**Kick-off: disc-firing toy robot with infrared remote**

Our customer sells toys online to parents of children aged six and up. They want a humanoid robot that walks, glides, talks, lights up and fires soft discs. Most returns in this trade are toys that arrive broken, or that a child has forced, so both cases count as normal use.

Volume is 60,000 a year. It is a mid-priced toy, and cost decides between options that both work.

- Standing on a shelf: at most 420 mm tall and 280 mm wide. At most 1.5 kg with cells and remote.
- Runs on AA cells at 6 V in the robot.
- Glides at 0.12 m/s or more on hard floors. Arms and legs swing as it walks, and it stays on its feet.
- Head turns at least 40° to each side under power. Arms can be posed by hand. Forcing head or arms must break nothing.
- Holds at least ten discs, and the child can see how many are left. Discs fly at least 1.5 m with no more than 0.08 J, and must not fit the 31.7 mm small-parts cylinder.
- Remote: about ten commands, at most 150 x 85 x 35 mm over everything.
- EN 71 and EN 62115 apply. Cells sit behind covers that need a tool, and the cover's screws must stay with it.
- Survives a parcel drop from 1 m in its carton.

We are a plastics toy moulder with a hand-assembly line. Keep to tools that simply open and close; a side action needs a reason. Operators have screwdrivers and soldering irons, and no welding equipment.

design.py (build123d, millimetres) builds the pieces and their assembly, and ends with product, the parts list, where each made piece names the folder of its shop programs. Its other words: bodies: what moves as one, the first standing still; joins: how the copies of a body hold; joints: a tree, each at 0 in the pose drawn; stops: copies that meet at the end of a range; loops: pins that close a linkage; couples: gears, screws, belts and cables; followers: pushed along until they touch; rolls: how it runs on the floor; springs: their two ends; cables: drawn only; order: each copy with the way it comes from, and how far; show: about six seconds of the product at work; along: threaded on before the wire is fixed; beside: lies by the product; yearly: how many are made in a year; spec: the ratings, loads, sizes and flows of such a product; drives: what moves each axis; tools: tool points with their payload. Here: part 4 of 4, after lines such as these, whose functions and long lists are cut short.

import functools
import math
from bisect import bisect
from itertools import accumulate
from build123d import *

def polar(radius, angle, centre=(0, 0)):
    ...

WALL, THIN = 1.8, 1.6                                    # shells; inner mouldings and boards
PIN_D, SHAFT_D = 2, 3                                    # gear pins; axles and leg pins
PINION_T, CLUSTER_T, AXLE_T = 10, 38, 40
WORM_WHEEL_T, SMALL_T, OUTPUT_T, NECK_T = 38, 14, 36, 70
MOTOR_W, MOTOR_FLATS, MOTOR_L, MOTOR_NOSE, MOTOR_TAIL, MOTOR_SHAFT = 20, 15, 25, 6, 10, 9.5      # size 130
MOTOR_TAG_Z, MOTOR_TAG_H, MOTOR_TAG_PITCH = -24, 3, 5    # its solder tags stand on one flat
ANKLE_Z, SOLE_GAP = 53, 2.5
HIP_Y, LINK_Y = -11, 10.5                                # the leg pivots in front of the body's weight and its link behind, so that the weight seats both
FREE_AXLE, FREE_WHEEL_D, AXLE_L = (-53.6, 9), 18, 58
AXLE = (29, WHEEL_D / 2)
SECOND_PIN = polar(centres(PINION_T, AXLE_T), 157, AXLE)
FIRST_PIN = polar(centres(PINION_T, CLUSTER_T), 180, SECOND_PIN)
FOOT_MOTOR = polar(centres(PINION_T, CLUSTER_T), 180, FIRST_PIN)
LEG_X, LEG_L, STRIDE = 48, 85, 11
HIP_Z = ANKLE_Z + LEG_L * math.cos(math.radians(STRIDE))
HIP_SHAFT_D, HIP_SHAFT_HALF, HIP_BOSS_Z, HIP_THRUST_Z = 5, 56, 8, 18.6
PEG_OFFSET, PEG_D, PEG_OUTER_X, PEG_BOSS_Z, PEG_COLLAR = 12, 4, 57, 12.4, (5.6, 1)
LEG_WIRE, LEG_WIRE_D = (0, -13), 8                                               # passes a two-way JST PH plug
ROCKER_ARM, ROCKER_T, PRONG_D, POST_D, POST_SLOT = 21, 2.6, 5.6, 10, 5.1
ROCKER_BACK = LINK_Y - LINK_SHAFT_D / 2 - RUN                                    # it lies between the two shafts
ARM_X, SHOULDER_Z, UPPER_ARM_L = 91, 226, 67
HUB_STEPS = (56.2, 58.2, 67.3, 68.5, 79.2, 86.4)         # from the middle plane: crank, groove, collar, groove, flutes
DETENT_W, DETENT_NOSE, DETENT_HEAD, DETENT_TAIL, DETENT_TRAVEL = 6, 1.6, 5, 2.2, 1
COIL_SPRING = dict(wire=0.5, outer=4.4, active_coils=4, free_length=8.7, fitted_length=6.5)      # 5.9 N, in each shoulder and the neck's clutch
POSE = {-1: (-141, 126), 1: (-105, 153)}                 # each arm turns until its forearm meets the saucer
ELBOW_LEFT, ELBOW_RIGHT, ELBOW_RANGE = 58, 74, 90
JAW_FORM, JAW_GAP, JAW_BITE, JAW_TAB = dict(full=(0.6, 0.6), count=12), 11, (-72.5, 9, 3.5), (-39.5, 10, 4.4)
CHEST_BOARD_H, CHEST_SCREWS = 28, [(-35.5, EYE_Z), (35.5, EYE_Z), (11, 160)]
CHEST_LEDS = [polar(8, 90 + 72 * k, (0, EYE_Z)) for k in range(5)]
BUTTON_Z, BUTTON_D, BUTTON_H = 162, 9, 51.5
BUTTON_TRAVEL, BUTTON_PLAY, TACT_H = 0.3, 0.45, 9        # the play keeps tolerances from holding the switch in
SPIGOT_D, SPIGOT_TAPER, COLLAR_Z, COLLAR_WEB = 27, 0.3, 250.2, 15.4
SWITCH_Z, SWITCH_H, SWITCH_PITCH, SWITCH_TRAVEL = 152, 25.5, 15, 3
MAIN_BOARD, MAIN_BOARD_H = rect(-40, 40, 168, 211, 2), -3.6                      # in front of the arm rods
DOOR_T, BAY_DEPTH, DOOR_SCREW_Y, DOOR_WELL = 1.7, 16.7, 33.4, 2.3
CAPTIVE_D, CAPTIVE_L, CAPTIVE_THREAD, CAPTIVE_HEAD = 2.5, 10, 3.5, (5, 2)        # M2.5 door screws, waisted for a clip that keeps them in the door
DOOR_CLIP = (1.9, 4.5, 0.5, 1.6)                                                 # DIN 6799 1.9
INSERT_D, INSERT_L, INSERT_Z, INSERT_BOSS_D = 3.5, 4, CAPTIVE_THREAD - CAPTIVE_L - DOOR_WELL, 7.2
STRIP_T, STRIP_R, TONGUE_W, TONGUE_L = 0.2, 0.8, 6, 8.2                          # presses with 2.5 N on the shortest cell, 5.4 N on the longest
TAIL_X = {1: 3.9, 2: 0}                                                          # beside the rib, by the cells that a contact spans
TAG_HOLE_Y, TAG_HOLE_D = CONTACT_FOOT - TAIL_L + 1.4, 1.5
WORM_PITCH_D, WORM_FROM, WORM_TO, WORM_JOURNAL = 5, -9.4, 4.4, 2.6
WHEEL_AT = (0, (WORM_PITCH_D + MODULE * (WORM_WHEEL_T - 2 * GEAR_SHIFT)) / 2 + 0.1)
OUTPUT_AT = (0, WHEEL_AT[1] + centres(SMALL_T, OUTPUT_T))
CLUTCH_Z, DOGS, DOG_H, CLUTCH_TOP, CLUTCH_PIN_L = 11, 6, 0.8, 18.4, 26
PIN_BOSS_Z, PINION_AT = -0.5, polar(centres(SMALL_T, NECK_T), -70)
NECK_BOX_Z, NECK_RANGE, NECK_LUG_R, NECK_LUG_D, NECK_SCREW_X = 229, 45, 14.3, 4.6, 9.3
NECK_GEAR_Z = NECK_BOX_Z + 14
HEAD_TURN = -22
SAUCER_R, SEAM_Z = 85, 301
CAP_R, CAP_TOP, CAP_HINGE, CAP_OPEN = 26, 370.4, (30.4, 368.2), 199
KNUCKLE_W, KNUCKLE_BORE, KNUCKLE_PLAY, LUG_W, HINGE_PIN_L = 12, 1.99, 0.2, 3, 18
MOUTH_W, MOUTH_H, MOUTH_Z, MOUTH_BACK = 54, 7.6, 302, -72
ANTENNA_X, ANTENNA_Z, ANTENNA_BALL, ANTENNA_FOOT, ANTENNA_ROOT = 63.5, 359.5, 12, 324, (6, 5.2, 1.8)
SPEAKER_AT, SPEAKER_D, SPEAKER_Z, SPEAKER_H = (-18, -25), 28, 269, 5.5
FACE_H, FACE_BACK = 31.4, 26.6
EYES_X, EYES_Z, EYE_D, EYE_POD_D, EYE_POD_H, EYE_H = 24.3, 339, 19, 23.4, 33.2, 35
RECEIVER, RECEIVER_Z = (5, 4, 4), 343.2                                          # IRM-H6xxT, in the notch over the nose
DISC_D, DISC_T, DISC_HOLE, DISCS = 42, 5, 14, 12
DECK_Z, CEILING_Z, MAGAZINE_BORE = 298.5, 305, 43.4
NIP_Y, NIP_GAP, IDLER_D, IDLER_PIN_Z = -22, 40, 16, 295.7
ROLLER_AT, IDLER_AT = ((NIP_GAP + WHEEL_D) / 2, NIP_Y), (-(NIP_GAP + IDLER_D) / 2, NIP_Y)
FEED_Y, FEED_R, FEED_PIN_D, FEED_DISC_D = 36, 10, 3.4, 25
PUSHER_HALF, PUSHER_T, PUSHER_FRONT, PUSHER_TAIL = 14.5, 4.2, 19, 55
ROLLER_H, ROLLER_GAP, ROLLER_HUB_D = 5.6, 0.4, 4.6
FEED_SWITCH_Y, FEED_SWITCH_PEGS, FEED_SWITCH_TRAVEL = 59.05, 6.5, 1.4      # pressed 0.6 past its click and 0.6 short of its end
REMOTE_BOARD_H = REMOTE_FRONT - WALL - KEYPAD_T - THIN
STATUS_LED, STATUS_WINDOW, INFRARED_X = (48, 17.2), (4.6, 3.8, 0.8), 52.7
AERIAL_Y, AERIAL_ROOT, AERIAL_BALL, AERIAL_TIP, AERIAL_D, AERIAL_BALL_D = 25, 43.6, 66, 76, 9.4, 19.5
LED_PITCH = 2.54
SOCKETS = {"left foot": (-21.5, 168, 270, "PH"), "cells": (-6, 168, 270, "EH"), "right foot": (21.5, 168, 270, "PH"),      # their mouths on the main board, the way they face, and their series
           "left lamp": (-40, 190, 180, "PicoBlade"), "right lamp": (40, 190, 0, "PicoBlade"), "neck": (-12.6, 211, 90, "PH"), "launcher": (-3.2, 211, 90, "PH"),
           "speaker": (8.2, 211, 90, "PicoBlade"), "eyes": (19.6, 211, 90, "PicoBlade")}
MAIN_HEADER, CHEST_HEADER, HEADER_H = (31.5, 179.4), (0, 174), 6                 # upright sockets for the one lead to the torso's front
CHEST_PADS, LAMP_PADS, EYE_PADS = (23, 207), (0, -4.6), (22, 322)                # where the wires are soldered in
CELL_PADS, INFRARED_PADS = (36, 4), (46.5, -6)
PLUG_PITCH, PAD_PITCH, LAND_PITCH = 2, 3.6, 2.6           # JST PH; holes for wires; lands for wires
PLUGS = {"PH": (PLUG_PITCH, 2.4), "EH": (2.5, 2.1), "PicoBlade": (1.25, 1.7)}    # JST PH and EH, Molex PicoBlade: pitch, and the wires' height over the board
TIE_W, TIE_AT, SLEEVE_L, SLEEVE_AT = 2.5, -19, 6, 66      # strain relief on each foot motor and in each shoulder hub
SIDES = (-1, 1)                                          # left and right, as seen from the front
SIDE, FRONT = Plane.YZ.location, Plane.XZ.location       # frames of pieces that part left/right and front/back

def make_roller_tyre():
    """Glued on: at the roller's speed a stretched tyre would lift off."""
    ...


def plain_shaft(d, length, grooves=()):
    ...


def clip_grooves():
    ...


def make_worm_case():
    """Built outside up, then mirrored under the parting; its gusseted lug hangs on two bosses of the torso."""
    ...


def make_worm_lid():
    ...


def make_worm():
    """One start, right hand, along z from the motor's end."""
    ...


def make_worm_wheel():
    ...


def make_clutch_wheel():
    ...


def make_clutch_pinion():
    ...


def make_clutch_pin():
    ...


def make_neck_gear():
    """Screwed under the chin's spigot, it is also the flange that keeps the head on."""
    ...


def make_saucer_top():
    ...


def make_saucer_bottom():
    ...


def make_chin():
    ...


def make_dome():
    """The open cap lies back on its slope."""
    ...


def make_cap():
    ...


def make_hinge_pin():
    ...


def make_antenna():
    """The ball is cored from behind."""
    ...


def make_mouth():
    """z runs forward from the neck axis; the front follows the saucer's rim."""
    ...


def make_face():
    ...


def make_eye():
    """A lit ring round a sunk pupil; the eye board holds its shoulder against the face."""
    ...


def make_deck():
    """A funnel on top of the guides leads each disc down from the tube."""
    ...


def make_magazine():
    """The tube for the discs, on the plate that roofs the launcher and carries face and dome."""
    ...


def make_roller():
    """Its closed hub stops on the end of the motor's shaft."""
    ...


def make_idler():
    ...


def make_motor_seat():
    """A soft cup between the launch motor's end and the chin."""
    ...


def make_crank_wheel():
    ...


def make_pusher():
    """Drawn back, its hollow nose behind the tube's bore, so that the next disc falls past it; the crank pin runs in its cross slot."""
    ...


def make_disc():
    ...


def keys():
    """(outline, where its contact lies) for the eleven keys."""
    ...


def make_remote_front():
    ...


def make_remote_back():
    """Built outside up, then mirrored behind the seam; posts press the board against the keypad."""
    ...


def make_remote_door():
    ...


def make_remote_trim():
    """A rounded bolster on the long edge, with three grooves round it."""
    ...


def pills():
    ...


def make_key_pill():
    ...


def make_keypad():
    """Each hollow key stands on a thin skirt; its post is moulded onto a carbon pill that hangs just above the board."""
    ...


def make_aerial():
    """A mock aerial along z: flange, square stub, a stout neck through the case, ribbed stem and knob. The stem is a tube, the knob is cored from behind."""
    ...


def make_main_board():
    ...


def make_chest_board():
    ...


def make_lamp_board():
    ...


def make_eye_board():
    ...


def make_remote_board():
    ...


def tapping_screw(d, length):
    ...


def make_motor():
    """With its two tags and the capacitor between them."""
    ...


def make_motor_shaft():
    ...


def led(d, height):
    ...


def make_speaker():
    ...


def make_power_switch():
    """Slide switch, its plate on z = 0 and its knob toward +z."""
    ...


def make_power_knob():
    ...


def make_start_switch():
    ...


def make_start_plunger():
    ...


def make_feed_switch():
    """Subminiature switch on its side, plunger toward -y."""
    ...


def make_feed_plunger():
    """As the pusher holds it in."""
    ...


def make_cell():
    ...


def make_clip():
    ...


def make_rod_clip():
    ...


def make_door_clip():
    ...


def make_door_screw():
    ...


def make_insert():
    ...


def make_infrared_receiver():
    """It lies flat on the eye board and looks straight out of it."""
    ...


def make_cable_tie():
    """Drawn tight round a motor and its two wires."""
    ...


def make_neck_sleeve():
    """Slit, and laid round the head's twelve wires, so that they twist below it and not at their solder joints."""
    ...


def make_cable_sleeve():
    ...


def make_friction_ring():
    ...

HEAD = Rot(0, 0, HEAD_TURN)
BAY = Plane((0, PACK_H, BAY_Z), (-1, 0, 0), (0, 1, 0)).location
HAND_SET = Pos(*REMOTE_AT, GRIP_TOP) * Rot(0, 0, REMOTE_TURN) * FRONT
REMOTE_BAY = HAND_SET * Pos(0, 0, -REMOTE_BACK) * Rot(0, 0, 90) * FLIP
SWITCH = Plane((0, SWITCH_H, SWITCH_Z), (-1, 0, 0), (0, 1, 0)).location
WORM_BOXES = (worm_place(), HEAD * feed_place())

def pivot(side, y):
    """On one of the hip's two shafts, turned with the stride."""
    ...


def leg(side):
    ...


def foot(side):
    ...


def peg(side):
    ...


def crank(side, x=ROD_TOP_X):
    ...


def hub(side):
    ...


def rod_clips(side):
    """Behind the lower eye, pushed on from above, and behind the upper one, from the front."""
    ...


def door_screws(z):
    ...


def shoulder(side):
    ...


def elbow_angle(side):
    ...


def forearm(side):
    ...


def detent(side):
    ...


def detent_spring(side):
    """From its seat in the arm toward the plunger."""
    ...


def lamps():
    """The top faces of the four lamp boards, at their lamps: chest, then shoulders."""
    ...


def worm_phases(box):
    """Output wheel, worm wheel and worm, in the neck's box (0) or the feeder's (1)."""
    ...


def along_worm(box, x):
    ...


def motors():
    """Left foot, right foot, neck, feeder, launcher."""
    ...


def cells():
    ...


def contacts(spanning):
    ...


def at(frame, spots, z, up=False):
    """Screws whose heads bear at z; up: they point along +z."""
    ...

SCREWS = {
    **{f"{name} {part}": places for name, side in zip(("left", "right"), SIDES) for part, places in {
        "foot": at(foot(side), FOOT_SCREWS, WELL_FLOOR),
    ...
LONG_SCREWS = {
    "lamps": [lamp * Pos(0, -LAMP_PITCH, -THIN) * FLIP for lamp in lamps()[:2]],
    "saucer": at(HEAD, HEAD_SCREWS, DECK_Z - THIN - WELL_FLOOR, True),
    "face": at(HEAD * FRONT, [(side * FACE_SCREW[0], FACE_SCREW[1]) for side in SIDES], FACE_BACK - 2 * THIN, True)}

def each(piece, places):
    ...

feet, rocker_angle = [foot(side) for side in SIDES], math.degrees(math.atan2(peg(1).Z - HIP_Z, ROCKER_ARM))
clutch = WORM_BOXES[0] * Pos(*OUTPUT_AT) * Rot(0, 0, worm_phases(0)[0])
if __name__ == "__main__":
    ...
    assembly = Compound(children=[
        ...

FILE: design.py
        *each(make_worm_case(), WORM_BOXES),  # Worm case
        *each(make_worm_lid(), WORM_BOXES),  # Worm lid
        *each(make_worm(), [along_worm(box, WORM_FROM) * Rot(0, 0, worm_phases(box)[2]) for box in (0, 1)]),  # Worm
        *each(make_worm_wheel(), [WORM_BOXES[box] * Pos(*WHEEL_AT) * Rot(0, 0, worm_phases(box)[1]) for box in (0, 1)]),  # Worm wheel
        clutch * make_clutch_wheel(),  # Clutch wheel-1
        clutch * make_clutch_pinion(),  # Clutch pinion-1
        clutch * Pos(0, 0, CLUTCH_TOP) * make_clutch_pin(),  # Clutch pin-1
        HEAD * make_neck_gear(),  # Neck gear-1
        HEAD * make_chin(),  # Chin-1
        HEAD * make_saucer_bottom(),  # Saucer bottom-1
        HEAD * make_saucer_top(),  # Saucer top-1
        HEAD * FRONT * Pos(0, MOUTH_Z) * make_mouth(),  # Mouth-1
        *each(make_antenna(), [HEAD * Pos(side * ANTENNA_X, 0, ANTENNA_FOOT) for side in SIDES]),  # Antenna
        HEAD * make_dome(),  # Dome-1
        HEAD * make_cap(),  # Cap-1
        HEAD * FRONT * make_face(),  # Face-1
        *each(make_eye(), [HEAD * FRONT * Pos(side * EYES_X, EYES_Z) for side in SIDES]),  # Eye
        HEAD * make_deck(),  # Deck-1
        HEAD * make_magazine(),  # Magazine-1
        HEAD * Pos(*ROLLER_AT, DECK_Z + ROLLER_GAP) * make_roller(),  # Roller-1
        HEAD * Pos(*ROLLER_AT, DECK_Z + ROLLER_GAP + 0.05) * make_roller_tyre(),  # Roller tyre-1
        HEAD * Pos(*IDLER_AT, DECK_Z + ROLLER_GAP) * make_idler(),  # Idler-1
        motors()[4] * Pos(0, 0, -MOTOR_L - 2) * make_motor_seat(),  # Motor seat-1
        WORM_BOXES[1] * Pos(*OUTPUT_AT) * make_crank_wheel(),  # Crank wheel-1
        HEAD * Pos(0, 0, DECK_Z + 0.05) * make_pusher(),  # Pusher-1
        *each(make_disc(), [HEAD * Pos(0, 0, DECK_Z + k * DISC_T) for k in range(DISCS)]),  # Disc
        HAND_SET * make_remote_front(),  # Remote front-1
        HAND_SET * make_remote_back(),  # Remote back-1
        *each(make_remote_trim(), [HAND_SET * Rot(0, 0, turn) for turn in (0, 180)]),  # Remote trim
        HAND_SET * make_keypad(),  # Keypad-1
        HAND_SET * Pos(0, AERIAL_Y) * Rot(0, 90, 0) * Rot(0, 0, -90) * make_aerial(),  # Aerial-1
        REMOTE_BAY * make_remote_door(),  # Remote door-1
        FRONT * Pos(0, 0, -MAIN_BOARD_H - THIN) * make_main_board(),  # Main board-1
        FRONT * Pos(0, 0, CHEST_BOARD_H - THIN) * make_chest_board(),  # Chest board-1
        *each(make_lamp_board(), [lamp * Pos(0, 0, -THIN) for lamp in lamps()]),  # Lamp board
        HEAD * FRONT * Pos(0, 0, FACE_BACK - THIN) * make_eye_board(),  # Eye board-1
        HAND_SET * Pos(0, 0, REMOTE_BOARD_H) * make_remote_board(),  # Remote board-1
        *each(make_motor(), motors()),  # Motor
        *each(make_motor_shaft(), motors()),  # Motor shaft
        HEAD * Pos(*SPEAKER_AT, SPEAKER_Z) * make_speaker(),  # Speaker-1
        SWITCH * make_power_switch(),  # Power switch-1
        SWITCH * Pos(SWITCH_TRAVEL / 2, 0) * make_power_knob(),  # Power knob-1
        FRONT * Pos(0, BUTTON_Z, CHEST_BOARD_H) * make_start_switch(),  # Start switch-1
        FRONT * Pos(0, BUTTON_Z, CHEST_BOARD_H) * make_start_plunger(),  # Start plunger-1
        HEAD * Pos(0, FEED_SWITCH_Y, DECK_Z) * make_feed_switch(),  # Feed switch-1
        HEAD * Pos(0, FEED_SWITCH_Y, DECK_Z) * make_feed_plunger(),  # Feed plunger-1
        *each(led(5, 8.6), lamps()),  # White lamp
        *each(led(3, 5.16), [FRONT * Pos(x, y, CHEST_BOARD_H) for x, y in CHEST_LEDS] + [HAND_SET * Pos(*STATUS_LED, REMOTE_BOARD_H + THIN)]),  # Red lamp
        *each(led(3, 5.16), [HEAD * FRONT * Pos(side * EYES_X, EYES_Z, FACE_BACK) for side in SIDES]),  # Blue lamp
        HAND_SET * Pos(INFRARED_X, 0) * SIDE * led(5, 8.6),  # Infrared lamp-1
        HEAD * FRONT * Pos(0, RECEIVER_Z, FACE_BACK) * make_infrared_receiver(),  # Infrared receiver-1
        *each(make_cell(), cells()),  # Cell
        HEAD * Pos(-HINGE_PIN_L / 2, *CAP_HINGE) * SIDE * make_hinge_pin(),  # Hinge pin-1
        HEAD * Pos(*IDLER_AT, IDLER_PIN_Z) * plain_shaft(PIN_D, 10),  # Idler pin-1
        *each(plain_shaft(SHAFT_D, 50), [f * Pos(y, ANKLE_Z, -25) for f in feet for y in (HIP_Y, LINK_Y)]),  # Ankle pin
        *each(make_clip(), [Pos(a + 0.025 - HIP_SHAFT_HALF, HIP_Y, HIP_Z) * SIDE * Rot(0, 0, 90) for a, _, _ in clip_grooves()]),  # Clip
        *each(make_rod_clip(), rod_clips(-1) + rod_clips(1)),  # Rod clip
        *each(make_door_clip(), door_screws(-DOOR_WELL - DOOR_T - DOOR_CLIP[2] - 0.1)),  # Door clip
        *each(make_door_screw(), door_screws(-DOOR_WELL)),  # Door screw
        *each(make_insert(), door_screws(INSERT_Z)),  # Insert
        *each(make_key_pill(), [HAND_SET * place for place in pills()]),  # Key pill
        *each(make_cable_tie(), [motor * Pos(0, 0, TIE_AT) for motor in motors()[:2]]),  # Cable tie
        *each(make_cable_sleeve(), [hub(side) * Pos(0, 0, SLEEVE_AT) for side in SIDES]),  # Cable sleeve
        Pos(0, 0, NECK_GEAR_Z - 2) * make_neck_sleeve(),  # Neck sleeve-1
        *each(make_friction_ring(), [forearm(side) for side in SIDES]),  # Friction ring
        *each(tapping_screw(2.6, 8), sum(SCREWS.values(), [])),  # Screw
        *each(tapping_screw(2.6, 10), sum(LONG_SCREWS.values(), [])),  # Long screw
        *each(tapping_screw(2.2, 6.5), at(SWITCH, [(side * SWITCH_PITCH / 2, 0) for side in SIDES], -0.5, True)),  # Switch screw
    ])


# ---- Product
X, Y, Z = Vector(1, 0, 0), Vector(0, 1, 0), Vector(0, 0, 1)
HANDS = (("left", -1, 1), ("right", 1, 2))               # name, side, copy
BUNDLES = {1: [(0, 0)], 2: [(-1, 0), (1, 0)], 4: [(-1, -1), (-1, 1), (1, -1), (1, 1)], 6: [(u, v) for u in (-2, 0, 2) for v in (-1, 1)]}


def xyz(vector):
    return [round(v, 3) for v in vector]


def spot(frame, x=0, y=0, z=0):
    return (frame * Pos(x, y, z)).position


def way(frame, x=0, y=0, z=1):
    return spot(frame, x, y, z) - frame.position


def copies(name, first, last):
    return [f"{name}-{k}" for k in range(first, last + 1)]


def made(material, finish, *names, **more):
    return {name: {"folder": name.lower().replace(" ", "_"), "material": material, "finish": finish, **more} for name in names}


def bought(what, finish, material, **grams):
    return {name.replace("_", " "): {"bought": what, "finish": finish, "material": material, "grams": g} for name, g in grams.items()}


def hinge(name, on, moves, at, axis, **more):
    return {"name": name, "type": "hinge", "on": on, "moves": moves, "at": xyz(at), "axis": xyz(axis), **more}


def slide(name, on, at, axis, travel, **more):
    return {"name": name, "type": "slide", "on": on, "moves": name, "at": xyz(at), "axis": xyz(axis), "range": travel, **more}


def geared(follows, drive, ratio, *between):
    return {"follows": follows, "drive": drive, "ratio": ratio, "between": list(between)}


def put(names, source=None, travel=60):
    step = {"put": names.split(", ") if isinstance(names, str) else names}
    if isinstance(source, list):
        return {**step, "path": [xyz(move) for move in source]}
    return step if source is None else {**step, "from": xyz(source), "travel": travel}


def group(name, *steps):
    return {"group": name, "steps": list(steps)}


def screws(key):
    name, sets = ("Screw", SCREWS) if key in SCREWS else ("Long screw", LONG_SCREWS)
    before = sum(len(sets[k]) for k in list(sets)[:list(sets).index(key)])
    return copies(name, before + 1, before + len(sets[key]))


def screw_in(key, travel=60):
    return put(screws(key), way({**SCREWS, **LONG_SCREWS}[key][0]), travel)


def cable(d, colours, *runs):
    """One wire of each colour, side by side. runs: (body, stops on it); a stop is the middle of the bundle, or a row with a point for each wire."""
    colours, stops = colours.split(), [(body, stop) for body, *points in runs for stop in points]
    heading = lambda points, k: (points[min(k + 1, len(points) - 1)] - points[max(k - 1, 0)]).normalized()
    middles = [sum(stop, Vector()) / len(stop) if isinstance(stop, list) else Vector(stop) for _, stop in stops]
    across, rows = X, []
    for k, (_, stop) in enumerate(stops):
        ahead = heading(middles, k)
        across = ahead.cross(stop[-1] - stop[0] if isinstance(stop, list) and stop[1:] else across).cross(ahead).normalized()
        rows.append(stop if isinstance(stop, list) else [middles[k] + (across * u + ahead.cross(across) * v) * d / 2 for u, v in BUNDLES[len(colours)]])
    return [{"d": d, "finish": f"{colour} plastic", "through": [[body, xyz(wire[k]), xyz(heading(wire, k))] for k, (body, _) in enumerate(stops)]} for colour, wire in zip(colours, zip(*rows))]


def row(frame, x, y, z, pitch, count=2):
    """Pads or tags along x."""
    return [spot(frame, x + pitch * (k - (count - 1) / 2), y, z) for k in range(count)]


def limb_bodies(hand, side, n):
    return {
        f"{hand} foot": [f"{name}-{n}" for name in ("Foot shell", "Foot cover", "Instep", "Sole", "Gear plate", "Gear cover", "Motor", "Cable tie")]
        + copies("Gear pin", 2 * n - 1, 2 * n) + copies("Ankle pin", 2 * n - 1, 2 * n) + screws(f"{hand} foot") + screws(f"{hand} gearbox"),
        f"{hand} wheels": [f"Axle-{2 * n - 1}", f"Axle gear-{n}"] + copies("Drive wheel", 2 * n - 1, 2 * n) + copies("Tyre", 2 * n - 1, 2 * n),
        f"{hand} toe wheels": [f"Axle-{2 * n}"] + copies("Free wheel", 2 * n - 1, 2 * n),
        f"{hand} second gear": [f"Cluster gear-{2 * n}"], f"{hand} first gear": [f"Cluster gear-{2 * n - 1}"], f"{hand} rotor": [f"Motor shaft-{n}", f"Pinion-{n}"],
        f"{hand} leg": [f"Inner leg {hand}-1", f"Outer leg {hand}-1", f"Leg peg-{n}", f"Rod clip-{2 * n - 1}"] + screws(f"{hand} leg"), f"{hand} link": [f"Leg link-{n}"],
        f"{hand} rod": [f"Arm rod-{n}"], f"{hand} hub": [f"Shoulder hub-{n}", f"Crank pin-{n}", f"Rod clip-{2 * n}", f"Cable sleeve-{n}", f"Lamp board-{n + 2}", f"White lamp-{n + 2}"] + screws(f"{hand} lamp"),
        f"{hand} arm": [f"Upper arm front {hand}-1", f"Upper arm back {hand}-1", f"Coil spring-{n}", f"Shoulder lens-{n}"] + screws(f"{hand} arm"), f"{hand} detent": [f"Detent plunger-{n}"],
        f"{hand} forearm": [f"Forearm shell-{n}", f"Forearm cover-{n}", f"Friction ring-{n}"] + copies("Jaw", 2 * n - 1, 2 * n) + screws(f"{hand} forearm")}


def limb_joints(hand, side, n):
    spins = (("wheels", AXLE), ("toe wheels", FREE_AXLE), ("second gear", SECOND_PIN), ("first gear", FIRST_PIN), ("rotor", FOOT_MOTOR))
    return [hinge(f"{hand} {name}", f"{hand} foot", f"{hand} {name}", spot(foot(side), *place), X) for name, place in spins] + [
        hinge(f"{hand} rod", f"{hand} leg", f"{hand} rod", peg(side), X),
        hinge(f"{hand} swing", "torso", f"{hand} hub", spot(hub(side), z=HUB_STEPS[2]), X),
        hinge(f"{hand} shoulder", f"{hand} hub", f"{hand} arm", spot(hub(side), z=HUB_STEPS[3]), X, range=list(POSE[side]), holds_by=[f"Detent plunger-{n}", f"Shoulder hub-{n}"]),
        slide(f"{hand} detent", f"{hand} arm", spot(detent(side)), -way(detent_spring(side)), [0, DETENT_TRAVEL]),
        hinge(f"{hand} elbow", f"{hand} arm", f"{hand} forearm", spot(forearm(side)), -X, range=[-elbow_angle(side), ELBOW_RANGE - elbow_angle(side)], holds_by=[f"Friction ring-{n}", f"Upper arm front {hand}-1"])]


def peg_loop(hand, side):
    """The peg crosses the prongs; through a stride the crossing wanders a little along both."""
    arm = Vector(side * ROCKER_ARM, 0, peg(side).Z - HIP_Z)
    wander = arm - arm.normalized() * ROCKER_ARM + Y * (peg(side).Y - HIP_Y - PEG_OFFSET)
    return {"between": ["rocker", f"{hand} leg"], "type": "slot", "at": xyz(arm + (0, peg(side).Y, HIP_Z)), "axis": xyz(X), "along": xyz(wander.normalized())}


def foot_steps(hand, side, n):
    """The shoe takes the half of the leg that lies on its shell's side, and the motor's wires are laid in that open half."""
    return [
        group(f"{hand} axle", put(f"Axle-{2 * n - 1}"), put(f"Axle gear-{n}", X)),
        group(f"{hand} chassis", put(f"Gear plate-{n}"), put(f"Motor-{n}, Motor shaft-{n}", -X), {**put(f"Cable tie-{n}"), "in_place": "tied"}, put(f"Pinion-{n}", X), put(copies("Gear pin", 2 * n - 1, 2 * n), X),
              put(f"Cluster gear-{2 * n - 1}", X), put(f"Cluster gear-{2 * n}", X), put(f"@{hand} axle", X), put(f"Gear cover-{n}", X), screw_in(f"{hand} gearbox"),
              put(f"Drive wheel-{2 * n - 1}", -X), put(f"Drive wheel-{2 * n}", X), put(f"Tyre-{2 * n - 1}", -X), put(f"Tyre-{2 * n}", X), put(f"Sole-{n}", -Z)),
        group(f"{hand} toe axle", put(f"Axle-{2 * n}"), put(f"Free wheel-{2 * n - 1}", -X), put(f"Free wheel-{2 * n}", X)),
        group(f"{hand} inner leg", put(f"Inner leg {hand}-1"), put(f"Leg peg-{n}", X * side)),
        group(f"{hand} shoe", put(f"Foot shell-{n}"), put(f"@{hand} chassis, @{hand} toe axle, Instep-{n}", X, 80), put(copies("Ankle pin", 2 * n - 1, 2 * n), X),
              put("@right inner leg" if side > 0 else "Outer leg left-1", X, 80))]


def leg_steps(hand, side, n):
    out = X * side
    inner, outer = ("@right shoe", "Outer leg right-1") if side > 0 else ("@left inner leg", "@left shoe")
    return [put(inner, out, 100), put(f"Clip-{n}", [Z * -7, out * 40]), put(f"Leg link-{n}", out), put(outer, out, 100), screw_in(f"{hand} leg"), put(f"Foot cover-{n}", X), screw_in(f"{hand} foot")]


def rod_steps(side, n):
    """The rod comes in over the hip shaft, and outward onto its two pins."""
    return [put(f"Arm rod-{n}", [X * -5.2 * side, Z * (HIP_Z + 6.2 - peg(side).Z), Y * -70]), *(put(f"Rod clip-{k}", way(clip, -1, 0, 0), 70) for k, clip in enumerate(rod_clips(side), 2 * n - 1))]


def door_group(name, bay, n):
    return group(name.lower(), put(f"{name}-1"), put(copies("Door screw", 2 * n - 1, 2 * n), way(bay)), put(copies("Door clip", 2 * n - 1, 2 * n), way(bay, -1, 0, 0)))


def arm_steps(hand, side, n):
    behind, out = way(shoulder(side), 0, 1, 0), X * side
    return [
        group(f"{hand} lamp", put(f"Lamp board-{n + 2}"), put(f"White lamp-{n + 2}", out)),
        group(f"{hand} hub", put(f"Shoulder hub-{n}"), put(f"Crank pin-{n}", -out), put(f"@{hand} lamp", out), screw_in(f"{hand} lamp"), put(f"Cable sleeve-{n}", -out)),
        group(f"{hand} detent", put(f"Detent plunger-{n}"), put(f"Coil spring-{n}", -way(detent_spring(side)))),
        group(f"{hand} arm", put(f"Upper arm front {hand}-1"), put(f"Shoulder lens-{n}", behind), put(f"@{hand} detent", behind),
              {**put(f"@{hand} hub", behind), "aside": {f"Detent plunger-{n}": xyz(way(detent_spring(side)) * -0.6)}}, put(f"Upper arm back {hand}-1", behind), screw_in(f"{hand} arm"),
              put(f"Forearm shell-{n}", -X), put(copies("Jaw", 2 * n - 1, 2 * n), X), put(f"Friction ring-{n}", X), put(f"Forearm cover-{n}", X), screw_in(f"{hand} forearm"))]


def worm_steps(name, n, *output):
    rotor = way(along_worm(n - 1, 0))
    return [group(f"{name} motor", put(f"Motor-{n + 2}, Motor shaft-{n + 2}"), put(f"Worm-{n}", rotor)),
            group(f"{name} box", put(f"Worm case-{n}"), put(f"@{name} motor", Z), put(f"Gear pin-{n + 4}", Z), put(f"Worm wheel-{n}", Z), put(f"Worm lid-{n}", Z), screw_in(f"{name} box"), *output)]


def socket(name, *pins):
    """A row at its mouth, and a closer one in front of it; pins count from the middle, in pitches."""
    x, z, facing, series = SOCKETS[name]
    pitch, height = PLUGS[series]
    mouth, out, middle = Vector(x, MAIN_BOARD_H - height, z), Vector(polar(1, facing)[0], 0, polar(1, facing)[1]), sum(pins) / len(pins)
    return [[mouth + out.cross(Y) * (middle * pitch + (pin - middle) * apart) + out * run for pin in pins] for run, apart in ((0, pitch), (5, 1))]


def tail(k):
    return spot(contacts(1)[k], TAIL_X[1], TAG_HOLE_Y, STRIP_T)


def on(frame, *points):
    return [spot(frame, *p) for p in points]


def limb_cables(hand, side, n):
    """From the main board to the foot's motor and the shoulder lamp, and from the chest board to the chest lamp."""
    torso = lambda *points: [(side * x, y, z) for x, y, z in points]
    shank = on(leg(side), *((x, y, side * z) for x, y, z in ((*LEG_WIRE, -15), (0.5, -17, -7), (0.5, -30, -1), (0.5, -60, 0), (-0.5, -80, 0), (-0.5, -92, 0), (-0.5, -97, 0))))
    wire_z = HIP_Z + LEG_WIRE[1]
    return [
        *cable(0.9, "red black", ("torso", *socket(f"{hand} foot", *PAIR), *torso((20, -12, 152), (18.5, -17, 139), (18.5, -14, 128), (18.6, -5, 124.5), (21, -0.8, wire_z + 0.3), (26, 0, wire_z))), (f"{hand} leg", *shank),
               (f"{hand} foot", *on(foot(side), (-2 - 2 * side, 36, -5.5), (-5, 32, -11.5)), *(row(motors()[n - 1], 0, MOTOR_FLATS / 2 + 0.48, TIE_AT + z, 0.95) for z in (TIE_W + 1.5, 0)), motor_tags(n - 1))),
        *cable(0.7, "yellow black", ("torso", *socket(f"{hand} lamp", *PAIR), *torso((50, -5, 196), (44, -2, 210), (43, -1, 220), (47.5, -0.5, 225.5), (53, 0, SHOULDER_Z))),
               (f"{hand} hub", *on(hub(side), (0, 0, 60), (0, 0, SLEEVE_AT), (0, 0, 76), (-1.2, 0, 83)), row(lamps()[n + 1], *LAMP_PADS, -THIN, PAD_PITCH))),
        *cable(0.7, "white black", ("torso", row(FRONT, side * CHEST_PADS[0], CHEST_PADS[1], CHEST_BOARD_H - THIN, PAD_PITCH), *torso((26, -21.5, 210), (37, -15, 219), (41, -12.5, 231)), row(lamps()[n - 1], *LAMP_PADS, -THIN, PAD_PITCH)))]


def motor_tags(k):
    return row(motors()[k], 0, MOTOR_FLATS / 2 + MOTOR_TAG_H, MOTOR_TAG_Z, MOTOR_TAG_PITCH)


def head_cable(d, colours, plug, pins, lane, points, end):
    """Up through the neck's sleeve in its own lane; below the sleeve it twists as the head turns."""
    through = [(*lane, NECK_GEAR_Z + z) for z in (-2, SLEEVE_L - 2, 15)]
    return cable(d, colours, ("torso", *socket(plug, *pins), (*lane, NECK_GEAR_Z - 8)), ("head", *through, *on(HEAD, *points), end))


FACING, ACROSS, HAND_FACE = way(HEAD, 0, -1, 0), way(HEAD, 1, 0, 0), way(HAND_SET)
PAIR, FIRST_PAIR, LAST_PAIR = (-0.5, 0.5), (-1.5, -0.5), (0.5, 1.5)              # pins of a two-way and a four-way socket
SWITCH_PAIR, SPEAKER_PAIR = (-2, -1), (1, 2)                                     # pins of the five-way socket, whose middle way is empty
CELL_LOOP = ((31, 11.5, 4.5), (38, 17, 0), (46, 16, -6), (48.5, 10, -7), (44, 7, -2), (38.5, 5.5, 3.5))      # slack to solder the remote with its back laid beside it
FOOT_RATIO = AXLE_T * CLUSTER_T ** 2 / PINION_T ** 3
FEED_RATIO = WORM_WHEEL_T * OUTPUT_T / SMALL_T
NECK_RATIO = FEED_RATIO * NECK_T / SMALL_T
BLACK, SILVER, ACETAL = "#141418 plastic", "silver paint", "acetal (POM)"

product = {
    "name": "Disc-firing toy robot with infrared remote",
    "yearly": 60000,
    "pieces": {
        **made("ABS", BLACK, "Foot shell", "Foot cover", "Sole", "Inner leg left", "Outer leg left", "Inner leg right", "Outer leg right", "Upper arm front left", "Upper arm back left", "Upper arm front right",
               "Upper arm back right", "Forearm shell", "Forearm cover", "Jaw", "Torso front", "Torso back", "Battery door", "Chin", "Saucer bottom", "Saucer top"),
        **made("ABS", "light grey plastic", "Gear plate", "Gear cover", "Worm case", "Worm lid", "Deck", "Roller"),
        **made("ABS", SILVER, "Instep", "Button", "Face", "Remote front", "Remote back", "Remote door", "Aerial"),
        **made("ABS", "chrome", "Chest bezel", "Reflector"),

        **made("ABS", "#1c1c9c paint", "Remote trim"), **made("ABS", "clear", "Magazine"), **made("ABS", "#b0868c plastic", "Mouth"),      # the magazine in a transparent grade
        **made("PC", "clear", "Dome", "Cap", "Chest lens"), **made("PC", "#1e8cff plastic", "Eye"), **made("PC", "#ff8a66 plastic", "Shoulder lens"),
        **made("PC", "#c8ffe6 plastic", "Lamp lens left"), **made("PC", "#ff8c9b plastic", "Lamp lens right"),
        **made(ACETAL, "white plastic", "Pinion", "Axle gear", "Leg link", "Rocker", "Arm rod", "Worm", "Clutch wheel", "Neck gear", "Idler", "Pusher"),
        **made(ACETAL, BLACK, "Shoulder hub"),
        **made("PA6", "white plastic", "Cluster gear", "Worm wheel", "Clutch pinion", "Crank wheel", "Detent plunger"),
        **made("PP", BLACK, "Drive wheel", "Free wheel", "Antenna"),
        **made("rubber NR", "black rubber", "Tyre", "Roller tyre"), **made("TPE", "black rubber", "Motor seat"), **made("silicone", "#1d6b4a plastic", "Keypad"), **made("foam", "#7f9cc4 plastic", "Disc"),
        **made("cold-heading steel C10C", "zinc steel", "Axle", "Hip shaft", "Link shaft", "Crank pin", "Clutch pin", "Hinge pin", "Gear pin", "Leg peg"),
        **made("spring steel", "spring steel", "Coil spring"), **made("spring steel", "nickel", "Contact tag", "Contact bridge", flexible=True),
        **made("FR4", "green plastic", "Main board", "Chest board", "Lamp board", "Eye board", "Remote board"),
        # The knurl on the motor shafts, which holds pinions, worms and roller, is drawn smooth
        **bought("DC motor 130 with knurled shaft, 6 V 0.3 A, 0.8 A stalled, 11,500 rpm free, with 100 nF across its tags", "zinc steel", "steel", Motor=16, Motor_shaft=0.9),
        **bought("speaker 28 mm, 32 ohm 0.5 W", "zinc steel", "steel", Speaker=6),
        **bought("slide switch with fixing centres 15, 6 V 2 A", "black plastic", "steel", Power_switch=1, Power_knob=0.2),
        **bought("tactile switch 6 x 6 x 9, 12 V 50 mA, with its own return spring", "black plastic", "PA6", Start_switch=0.3, Start_plunger=0.1),
        **bought("long-stroke subminiature microswitch, on after 0.8 of 2 mm, 30 V 0.1 A, with its own return spring", "black plastic", "PA6", Feed_switch=0.5, Feed_plunger=0.05),
        **{name: {"bought": what, "finish": finish} for name, what, finish in (("White lamp", "LED 5", "white plastic"), ("Red lamp", "LED 3", "#ff4060 plastic"), ("Blue lamp", "LED 3", "#1e8cff plastic"), ("Infrared lamp", "LED 5", "clear"))},
        **bought("cable tie 2.5 x 100", "white plastic", "PA6", Cable_tie=0.3), **bought("slit rubber cable sleeve 8.4 x 1.5 x 6", "black rubber", "rubber NR", Cable_sleeve=0.35),
        **bought("slit rubber cable sleeve 12.6 x 3.5 x 6", "black rubber", "rubber NR", Neck_sleeve=0.8), **bought("E-ring JIS B 2805 2", "blackened steel", "spring steel", Rod_clip=0.04),
        **bought("infrared receiver IRM-H638T, 38 kHz, 3.3 V", "black plastic", "PA6", Infrared_receiver=0.1), **bought("conductive carbon pill 3 x 0.5 for keypads", "black rubber", "silicone", Key_pill=0.005),
        "Door screw": {"bought": "captive pan head screw M2.5 x 10, cross recessed", "finish": "zinc steel", "material": "steel", "grams": 0.5,
                       "threads": [{"male": True, "d": CAPTIVE_D, "pitch": 0.45, "from": [0, 0, CAPTIVE_THREAD - CAPTIVE_L], "to": [0, 0, -CAPTIVE_L]}]},
        "Cell": {"bought": "CELL AA", "grams": 23},
        **{name: {"bought": what} for name, what in {"Idler pin": "ISO2338 2x10", "Ankle pin": "ISO2338 3x50", "Clip": "DIN6799 4", "Door clip": "DIN6799 1.9", "Insert": "INSERT M2.5x4",
                                                     "Friction ring": "ORING 10x1.5", "Screw": "TAPPING 2.6x8", "Long screw": "TAPPING 2.6x10", "Switch screw": "TAPPING 2.2x6.5"}.items()}},
    "bodies": {
        **limb_bodies(*HANDS[0]), **limb_bodies(*HANDS[1]),
        "torso": [f"{name}-1" for name in ("Torso front", "Torso back", "Hip shaft", "Link shaft", "Chest bezel", "Chest lens", "Reflector", "Lamp lens left", "Lamp lens right", "Battery door", "Worm case",
                                           "Worm lid", "Clutch pin", "Main board", "Chest board", "Power switch", "Start switch")] + ["Motor-3", "Gear pin-5"]
        + [c for name, count in (("Clip", 2), ("Contact tag", 2), ("Contact bridge", 3), ("Cell", 4), ("Lamp board", 2), ("White lamp", 2), ("Red lamp", 5), ("Switch screw", 2), ("Door screw", 2), ("Door clip", 2), ("Insert", 2)) for c in copies(name, 1, count)]
        + [c for key in ("torso", "main board", "chest", "neck box", "neck lug", "lamps") for c in screws(key)],
        "rocker": ["Rocker-1"], "button": ["Button-1", "Start plunger-1"], "power": ["Power knob-1"],
        # Wheel and pinion of the clutch slip on their ramps at 0.15 N m on the head; here they move as one
        "clutch": ["Clutch wheel-1", "Clutch pinion-1", "Coil spring-3"], "neck wheel": ["Worm wheel-1"], "neck rotor": ["Motor shaft-3", "Worm-1"],
        "head": [f"{name}-1" for name in ("Neck gear", "Neck sleeve", "Chin", "Saucer bottom", "Saucer top", "Mouth", "Dome", "Face", "Deck", "Magazine", "Motor seat", "Eye board", "Speaker", "Feed switch", "Idler pin", "Infrared receiver")]
        + ["Worm case-2", "Worm lid-2", "Motor-4", "Motor-5", "Gear pin-6", "Gear pin-7"] + [c for name in ("Antenna", "Eye", "Blue lamp") for c in copies(name, 1, 2)]
        + [c for key in ("feed box", "feed ears", "deck", "chin", "neck gear", "saucer", "face", "antennae") for c in screws(key)],
        "cap": ["Cap-1", "Hinge pin-1"], "crank": ["Crank wheel-1"], "feed wheel": ["Worm wheel-2"], "feed rotor": ["Motor shaft-4", "Worm-2"], "pusher": ["Pusher-1"], "plunger": ["Feed plunger-1"],
        "roller": ["Motor shaft-5", "Roller-1", "Roller tyre-1"], "idler": ["Idler-1"], "disc": ["Disc-1"], "stack": copies("Disc", 2, DISCS)},
    "joins": [[a, b, "press"] for a, b in (
        *((f"Pinion-{n}", f"Motor shaft-{n}") for n in (1, 2)), *((f"Axle gear-{n}", f"Axle-{2 * n - 1}") for n in (1, 2)), *((f"Worm-{n}", f"Motor shaft-{n + 2}") for n in (1, 2)),
        *((f"Drive wheel-{k + 1}", f"Axle-{k // 2 * 2 + 1}") for k in range(4)), *((f"Free wheel-{k + 1}", f"Axle-{k // 2 * 2 + 2}") for k in range(4)),
        *((f"Gear pin-{k + 1}", f"Gear plate-{k // 2 + 1}") for k in range(4)),
        *((f"Crank pin-{n}", f"Shoulder hub-{n}") for n in (1, 2)), *((f"Leg peg-{n}", f"Inner leg {hand}-1") for hand, _, n in HANDS),
        ("Gear pin-5", "Worm case-1"), ("Clutch pin-1", "Worm case-1"), ("Gear pin-6", "Worm case-2"), ("Gear pin-7", "Worm case-2"), ("Hinge pin-1", "Cap-1"),
        *((f"Cable sleeve-{n}", f"Shoulder hub-{n}") for n in (1, 2)), ("Neck sleeve-1", "Neck gear-1"), ("Roller-1", "Motor shaft-5"),
        *((f"Insert-{k}", "Torso back-1" if k < 3 else "Remote back-1") for k in range(1, 5)))]
    + [[a, b, "solder"] for a, b in (*((f"White lamp-{k}", f"Lamp board-{k}") for k in range(1, 5)), *((c, "Chest board-1") for c in copies("Red lamp", 1, 5) + ["Start switch-1"]),
                                     ("Red lamp-6", "Remote board-1"), ("Blue lamp-1", "Eye board-1"), ("Blue lamp-2", "Eye board-1"), ("Infrared receiver-1", "Eye board-1"))]
    + [[pill, "Keypad-1", "overmould"] for pill in copies("Key pill", 1, len(keys()))]
    + [[f"Remote trim-{n}", "Remote front-1", "glue"] for n in (1, 2)] + [["Roller tyre-1", "Roller-1", "glue"]] + [[f"Cable tie-{n}", f"Motor-{n}", "tie"] for n in (1, 2)]
    # The barbs of the contacts plough through their slots and hook behind them, where nothing springs
    + [[c, "Torso back-1", "snap"] for c in copies("Contact tag", 1, 2) + copies("Contact bridge", 1, 3)] + [[c, "Remote back-1", "snap"] for c in copies("Contact tag", 3, 4) + ["Contact bridge-4"]]
    + [[f"Clip-{n}", "Hip shaft-1", "snap"] for n in (1, 2)] + [[f"Tyre-{k}", f"Drive wheel-{k}", "snap"] for k in range(1, 5)]
    + [[f"Rod clip-{k}", pin, "snap"] for k, pin in enumerate(("Leg peg-1", "Crank pin-1", "Leg peg-2", "Crank pin-2"), 1)] + [[f"Door clip-{k}", f"Door screw-{k}", "snap"] for k in range(1, 5)]
    + [[f"Disc-{k + 1}", f"Disc-{k}", "rests"] for k in range(2, DISCS)],
    "joints": [
        hinge("stride", "left foot", "left leg", spot(foot(-1), HIP_Y, ANKLE_Z), -X, range=[0, 2 * STRIDE]),
        hinge("left link", "left foot", "left link", spot(foot(-1), LINK_Y, ANKLE_Z), X),
        hinge("left hip", "left leg", "torso", spot(pivot(-1, HIP_Y)), X),
        hinge("rocker", "torso", "rocker", (0, ROCKER_BACK - ROCKER_T, HIP_Z), Y),
        hinge("right hip", "torso", "right leg", spot(pivot(1, HIP_Y)), X),
        hinge("right link", "torso", "right link", spot(pivot(1, LINK_Y)), X),
        hinge("right ankle", "right leg", "right foot", spot(foot(1), HIP_Y, ANKLE_Z), X),
        *limb_joints(*HANDS[0]), *limb_joints(*HANDS[1]),
        hinge("neck", "torso", "head", Z * COLLAR_Z, Z, range=[-NECK_RANGE - HEAD_TURN, NECK_RANGE - HEAD_TURN]),
        hinge("clutch", "torso", "clutch", spot(WORM_BOXES[0], *OUTPUT_AT), Z),
        hinge("feed", "head", "crank", spot(WORM_BOXES[1], *OUTPUT_AT), Z),
        *(joint for name, on, box in (("neck", "torso", 0), ("feed", "head", 1)) for joint in (
            hinge(f"{name} wheel", on, f"{name} wheel", spot(WORM_BOXES[box], *WHEEL_AT), Z), hinge(f"{name} rotor", on, f"{name} rotor", spot(along_worm(box, WORM_FROM)), way(along_worm(box, 0))))),
        slide("pusher", "head", spot(HEAD, 0, FEED_Y, DECK_Z), FACING, [0, 2 * FEED_R]),
        slide("plunger", "head", spot(HEAD, 0, PUSHER_TAIL, DECK_Z + 3), FACING, [0, FEED_SWITCH_TRAVEL]),
        hinge("launch", "head", "roller", spot(HEAD, *ROLLER_AT, DECK_Z), Z), hinge("idler", "head", "idler", spot(HEAD, *IDLER_AT, DECK_Z), Z),
        slide("disc", "head", spot(HEAD, 0, 0, DECK_Z), FACING, [0, 150], comes_out=True),
        slide("stack", "head", Z * (DECK_Z + DISC_T), Z, [0, 130], loose=True, after={"cap": CAP_OPEN}),
        hinge("cap", "head", "cap", spot(HEAD, 0, *CAP_HINGE), -ACROSS, range=[0, CAP_OPEN], holds_by="hand"),
        slide("button", "torso", spot(FRONT, 0, BUTTON_Z, BUTTON_H), Y, [0, BUTTON_TRAVEL]),
        slide("power", "torso", spot(SWITCH), X, [0, SWITCH_TRAVEL], holds_by=["Power knob-1", "Power switch-1"])],
    "stops": [{"joint": joint, "at": angle, "between": [a, b]} for joint, angle, a, b in (
        ("stride", 0, "Link shaft-1", "Inner leg left-1"), ("stride", 2 * STRIDE, "Link shaft-1", "Inner leg left-1"),
        ("left shoulder", POSE[-1][0], "Forearm cover-1", "Saucer bottom-1"), ("left shoulder", POSE[-1][1], "Forearm cover-1", "Saucer bottom-1"),
        ("right shoulder", POSE[1][0], "Forearm shell-2", "Saucer top-1"), ("right shoulder", POSE[1][1], "Forearm shell-2", "Saucer bottom-1"),
        *((f"{hand} detent", at, f"Detent plunger-{n}", other) for hand, _, n in HANDS for at, other in ((0, f"Shoulder hub-{n}"), (DETENT_TRAVEL, f"Upper arm front {hand}-1"))),
        *((f"{hand} elbow", angle - elbow_angle(side), f"Forearm shell-{n}", f"Upper arm {half} {hand}-1") for hand, side, n in HANDS for angle, half in ((0, "back"), (ELBOW_RANGE, "front"))),
        ("cap", 0, "Cap-1", "Dome-1"), ("cap", CAP_OPEN, "Cap-1", "Dome-1"), ("button", 0, "Start plunger-1", "Start switch-1"), ("button", BUTTON_TRAVEL, "Start plunger-1", "Start switch-1"),
        ("power", 0, "Power knob-1", "Power switch-1"), ("power", SWITCH_TRAVEL, "Power knob-1", "Power switch-1"))],
    "loops": [
        {"between": ["left link", "torso"], "at": xyz(spot(pivot(-1, LINK_Y))), "axis": xyz(X)},
        {"between": ["right link", "right foot"], "at": xyz(spot(foot(1), LINK_Y, ANKLE_Z)), "axis": xyz(X)},
        *({"between": [f"{hand} rod", f"{hand} hub"], "at": xyz(crank(side)), "axis": xyz(X)} for hand, side, _ in HANDS),
        *(peg_loop(hand, side) for hand, side, _ in HANDS),
        {"between": ["pusher", "crank"], "type": "slot", "at": xyz(spot(HEAD, 0, FEED_Y + FEED_R, DECK_Z + 2)), "axis": xyz(Z), "along": xyz(ACROSS)}],
    "couples": [
        *(couple for hand, _, n in HANDS for couple in (
            geared(f"{hand} second gear", f"{hand} wheels", -AXLE_T / PINION_T, f"Cluster gear-{2 * n}", f"Axle gear-{n}"),
            geared(f"{hand} first gear", f"{hand} second gear", -CLUSTER_T / PINION_T, f"Cluster gear-{2 * n - 1}", f"Cluster gear-{2 * n}"),
            geared(f"{hand} rotor", f"{hand} first gear", -CLUSTER_T / PINION_T, f"Pinion-{n}", f"Cluster gear-{2 * n - 1}"))),
        geared("clutch", "neck", -NECK_T / SMALL_T, "Clutch pinion-1", "Neck gear-1"),
        geared("neck wheel", "clutch", -OUTPUT_T / SMALL_T, "Worm wheel-1", "Clutch wheel-1"), geared("neck rotor", "neck wheel", -WORM_WHEEL_T, "Worm-1", "Worm wheel-1"),
        geared("feed wheel", "feed", -OUTPUT_T / SMALL_T, "Worm wheel-2", "Crank wheel-1"), geared("feed rotor", "feed wheel", -WORM_WHEEL_T, "Worm-2", "Worm wheel-2")],
    "followers": [
        {"joint": "plunger", "between": ["Feed plunger-1", "Pusher-1"], "toward": 1},
        *({"joint": f"{hand} detent", "between": [f"Detent plunger-{n}", f"Shoulder hub-{n}"], "toward": -1} for hand, _, n in HANDS)],
    "springs": [{"copy": f"Coil spring-{k}", "from": [seat, xyz(spot(frame))], "to": [pressed, xyz(spot(frame, z=COIL_SPRING["fitted_length"]))]} for k, (seat, pressed, frame) in enumerate(
        [(f"{hand} arm", f"{hand} detent", detent_spring(side)) for hand, side, _ in HANDS] + [("torso", "clutch", WORM_BOXES[0] * Pos(*OUTPUT_AT, PIN_BOSS_Z))], 1)],
    # Each motor gives 1 mNm at 8,000 rpm and 3 mNm stalled; the four geared ones are pulsed down to 6,000 rpm. A spur stage passes 90%, a worm 40%; the clutch caps the neck's peak.
    "drives": [
        *({"joint": f"{hand} wheels", "by": [f"Motor-{n}", f"Motor shaft-{n}"], "rated": 0.04, "peak": 0.12, "speed": round(36000 / FOOT_RATIO)} for hand, _, n in HANDS),
        {"joint": "neck", "by": ["Motor-3", "Motor shaft-3"], "rated": 0.12, "peak": 0.15, "speed": round(36000 / NECK_RATIO)},
        {"joint": "feed", "by": ["Motor-4", "Motor shaft-4"], "rated": 0.035, "peak": 0.1, "speed": round(36000 / FEED_RATIO)},
        {"joint": "launch", "by": ["Motor-5", "Motor shaft-5"], "rated": 0.001, "peak": 0.003, "speed": 66000}],
    "tools": [{"on": "Magazine-1", "at": xyz(spot(HEAD, 0, -SAUCER_R, MOUTH_Z)), "payload_kg": 0.012},      # twelve discs; the claws are ornaments that may hold a few
              *({"on": f"Jaw-{2 * n}", "at": xyz(spot(forearm(side), 0, JAW_BITE[0])), "payload_kg": 0.005} for _, side, n in HANDS)],
    "rolls": {"along": [0, -1, 0], "wheels": [[f"{hand} {name}", f"{part}-{2 * n}"] for hand, _, n in HANDS for name, part in (("wheels", "Tyre"), ("toe wheels", "Free wheel"))]},
    # Rails: 6 V from four AA cells through the slide switch, a 1.5 A resettable fuse and a MOSFET that blocks if they are reversed; 3.3 V, 130 mA from a regulator on the main board. The remote has 3 V, 0.1 A from two cells.
    # Foot motors: one DRV8833, a red and black pair down each leg. Neck and feed motors: a second DRV8833, blue and white, orange and white. Launch motor: MOSFET and diode, red and brown.
    # Each motor takes up to 0.25 A at work and 0.8 A stalled, and has a resettable fuse of its own that holds 0.25 A and trips at 0.5 A.
    # Speaker: the voice chip and a transistor with an emitter resistor, on 6 V, grey and red. Feed switch: input, green and black. Eyes and infrared receiver: 3.3 V, transistor and input, four wires.
    # The torso's front: one six-way lead, 150 mm long and plugged at both ends, for chest lamps, start switch and upper lamps; those go on from the chest board, white and black.
    # Shoulder lamps: yellow and black, on one transistor a side with the upper lamps. The slide switch cuts every drive.
    # Plugs: JST EH for the cells; JST PH for the motors and the torso's front; Molex PicoBlade for shoulder lamps (two ways), eyes (four), and speaker with feed switch (five).
    # At the main board and the chest board the leads end in these keyed plugs, which are drawn only as their sockets
    "cables": [
        *cable(1.3, "red", ("torso", tail(0), (22, 19, 166), (12, 12.5, 158), (5, 9.5, 153.5), (0.8, 12.5, 152), spot(SWITCH, 0, 0, -8.5))),
        *cable(1.3, "red", ("torso", spot(SWITCH, 3, 0, -8.5), (-3.5, 10, 152), (-6, -1.5, 154), *socket("cells", PAIR[0])[::-1])),
        *cable(1.3, "black", ("torso", tail(1), (-16, 19, 166), (-10, 11, 158), (-5.5, -1.5, 156.5), *socket("cells", PAIR[1])[::-1])),
        *limb_cables(*HANDS[0]), *limb_cables(*HANDS[1]),
        *cable(0.7, "grey green black white #6a3a9c red", ("torso", row(FRONT, *MAIN_HEADER, HEADER_H - MAIN_BOARD_H, PLUG_PITCH, 6), (32, -15.5, 182), (33, -18.5, 191), (26, -17, 200.5), (12, -17, 207), (-12, -17, 207), (-28, -16, 200),
                                                          (-32, -14, 188), (-25, -12.5, 180), (-10, -12.5, 177), (-1.5, -15, 174.5), row(FRONT, *CHEST_HEADER, CHEST_BOARD_H - THIN - HEADER_H, PLUG_PITCH, 6))),
        *cable(0.8, "blue white", ("torso", socket("neck", *PAIR)[0], (-12.6, -4.5, 214.5), (-13, 0, 214.5), (-15, 6, 211.5), (-17.2, 12, 211), (-17.2, 15.8, 214), motor_tags(2))),
        *head_cable(0.8, "orange white", "launcher", LAST_PAIR, (-0.7, 0.75), [(-8, 0, 266), (-22, 5, 267), (-31, 10, 268), (-35.5, 11.6, 271.5)], motor_tags(3)),
        *head_cable(0.8, "red brown", "launcher", FIRST_PAIR, (-0.7, -0.65), [(4, -5, 267), (16, -10.5, 272)], motor_tags(4)),
        *head_cable(0.6, "grey red", "speaker", SPEAKER_PAIR, (-0.9, 0.05), [(-1, -3, 270), (-5.5, -11, 277)], on(HEAD, *((*polar(11, a, SPEAKER_AT), SPEAKER_Z + 2.9) for a in (35, 65)))),
        *head_cable(0.6, "green black", "speaker", SWITCH_PAIR, (0.8, 0.9), [(6, 6, 267), (24, 16, 273), (30, 34, 285), (25, 56, 290), (16, 70, 296), (8, 71, 301)], row(HEAD, 2.54, FEED_SWITCH_Y + 6, DECK_Z + 2.9, 5.08)),
        *head_cable(0.7, "red blue yellow black", "eyes", FIRST_PAIR + LAST_PAIR, (0.85, -0.15), [(9, 1, 267), (26, 4, 277), (33.5, 4.5, 294), (33.5, 4.5, 308), (31, -4, 319), (25, -15, 322)],
                    row(HEAD * FRONT, *EYE_PADS, FACE_BACK - THIN, PAD_PITCH, 4)),
        *(wire for k, side, colour in ((2, 1, "red"), (3, -1, "black"))
          for wire in cable(1, colour, ("left foot", tail(k), *on(HAND_SET, *((x, side * y, z) for x, y, z in (*CELL_LOOP, (*CELL_PADS, REMOTE_BOARD_H))))))),
        *cable(0.6, "red white", ("left foot", on(HAND_SET, *((INFRARED_X - 4, side * LED_PITCH / 2, 0) for side in SIDES)), spot(HAND_SET, INFRARED_PADS[0], -4, 2), row(HAND_SET, *INFRARED_PADS, REMOTE_BOARD_H, LAND_PITCH)))],
    "order": [
        *foot_steps(*HANDS[0]), *foot_steps(*HANDS[1]), *arm_steps(*HANDS[0]), *arm_steps(*HANDS[1]),
        *worm_steps("neck", 1, put("Coil spring-3", Z), put("Clutch wheel-1", Z), put("Clutch pinion-1", Z), put("Clutch pin-1", Z)),
        *worm_steps("feed", 2, put("Gear pin-7", Z), put("Crank wheel-1", Z)),
        group("eyes", put("Eye board-1"), put(copies("Blue lamp", 1, 2) + ["Infrared receiver-1"], FACING)),
        group("launcher", put("Deck-1"), put("Motor-5, Motor shaft-5", -Z), put("Motor seat-1", -Z), put("Roller-1", Z), put("Roller tyre-1", Z), put("Idler pin-1", Z), put("Idler-1", Z), put("@feed box", -Z), screw_in("feed ears"),
              put("Pusher-1", Z), put("Feed switch-1, Feed plunger-1", Z), put("Magazine-1", Z, 90), screw_in("deck"), put("@eyes", FACING), put(copies("Eye", 1, 2), FACING), put("Face-1", FACING), screw_in("face", 14),
              *(put([disc], Z, 80) for disc in copies("Disc", 1, DISCS))),
        group("dome", put("Dome-1"), put("Cap-1", Z), put("Hinge pin-1", ACROSS)),
        group("saucer", put("Saucer top-1"), put(copies("Antenna", 1, 2), Z), screw_in("antennae")),
        group("head", put("Chin-1"), put("Saucer bottom-1", Z), screw_in("chin"), put("Speaker-1", Z), put("Mouth-1", Z), put("@launcher", Z, 90), put("@dome", Z, 90), put("@saucer", Z, 90), screw_in("saucer"),
              put("Neck gear-1", -Z), screw_in("neck gear"), put("Neck sleeve-1", -Z)),
        group("chest lamps", put("Chest board-1"), put(copies("Red lamp", 1, 5), -Y), put("Start switch-1, Start plunger-1", -Y)),
        *(group(f"{hand} chest lamp", put(f"Lamp board-{n}"), put(f"White lamp-{n}", -Y)) for hand, _, n in HANDS),
        group("front", put("Torso front-1"), put("Chest bezel-1", Y, 80), put("Chest lens-1", Y, 90), put("Reflector-1", Y, 80), put("Button-1", Y, 70), put("@chest lamps", Y), screw_in("chest"),
              put("Lamp lens left-1, Lamp lens right-1", Y), put("@left chest lamp, @right chest lamp", Y), screw_in("lamps")),
        group("left leg", put("Hip shaft-1, Link shaft-1"), *leg_steps(*HANDS[0])),
        group("remote board", put("Remote board-1"), put("Red lamp-6", HAND_FACE)),
        group("keys", put(copies("Key pill", 1, len(keys()))), put("Keypad-1", HAND_FACE)),
        group("remote back", put("Remote back-1"), put("Insert-3, Insert-4", -HAND_FACE), put("Contact tag-3, Contact tag-4, Contact bridge-4", -HAND_FACE)),
        door_group("Battery door", BAY, 1), door_group("Remote door", REMOTE_BAY, 2),
        group("remote", put("Remote front-1"), put(copies("Remote trim", 1, 2), HAND_FACE), put("@keys", -HAND_FACE), put("@remote board", -HAND_FACE), put("Aerial-1, Infrared lamp-1", -HAND_FACE),
              put("@remote back", -HAND_FACE), screw_in("remote"), put("Cell-5, Cell-6", -HAND_FACE), put("@remote door", -HAND_FACE)),
        put("Torso back-1"), put("Insert-1, Insert-2", Y), put(copies("Contact tag", 1, 2) + copies("Contact bridge", 1, 3), Y), put("Power switch-1, Power knob-1", -Y), put(copies("Switch screw", 1, 2), -Y),
        put("Rocker-1", -Y), put("@left leg", -X, 130), *leg_steps(*HANDS[1]),
        put("@left arm, @right arm", -Y, 90), *rod_steps(-1, 1), *rod_steps(1, 2),
        put("@head", -Y, 150), put("@neck box", -Y, 80), screw_in("neck lug", 80), put("Main board-1", -Y), screw_in("main board"),
        put("@front", -Y, 120), screw_in("torso"), put(copies("Cell", 1, 4), Y), put("@battery door", Y), put("@remote", -Y)],
    "show": [{"light": True, "seconds": 0.4}, {"move": {"stride": 2 * STRIDE}, "seconds": 0.8}, {"move": {"stride": 0, "roll": -65}, "seconds": 1}, {"move": {"neck": NECK_RANGE - HEAD_TURN}, "seconds": 1.2},
             {"move": {"neck": -HEAD_TURN, "launch": 1440}, "seconds": 0.7}, {"move": {"feed": 180, "disc": 30, "launch": 2880}, "seconds": 0.6, "steady": True},
             {"move": {"feed": 360, "disc": 150, "launch": 4320, "idler": 180}, "seconds": 0.6, "steady": True}, {"move": {"left shoulder": -60, "right elbow": -50}, "seconds": 1}],
    "beside": ["Remote front-1", "Remote back-1", "Remote trim-2"],
    "spec": {"grams": 1300, "volts": 6},
}
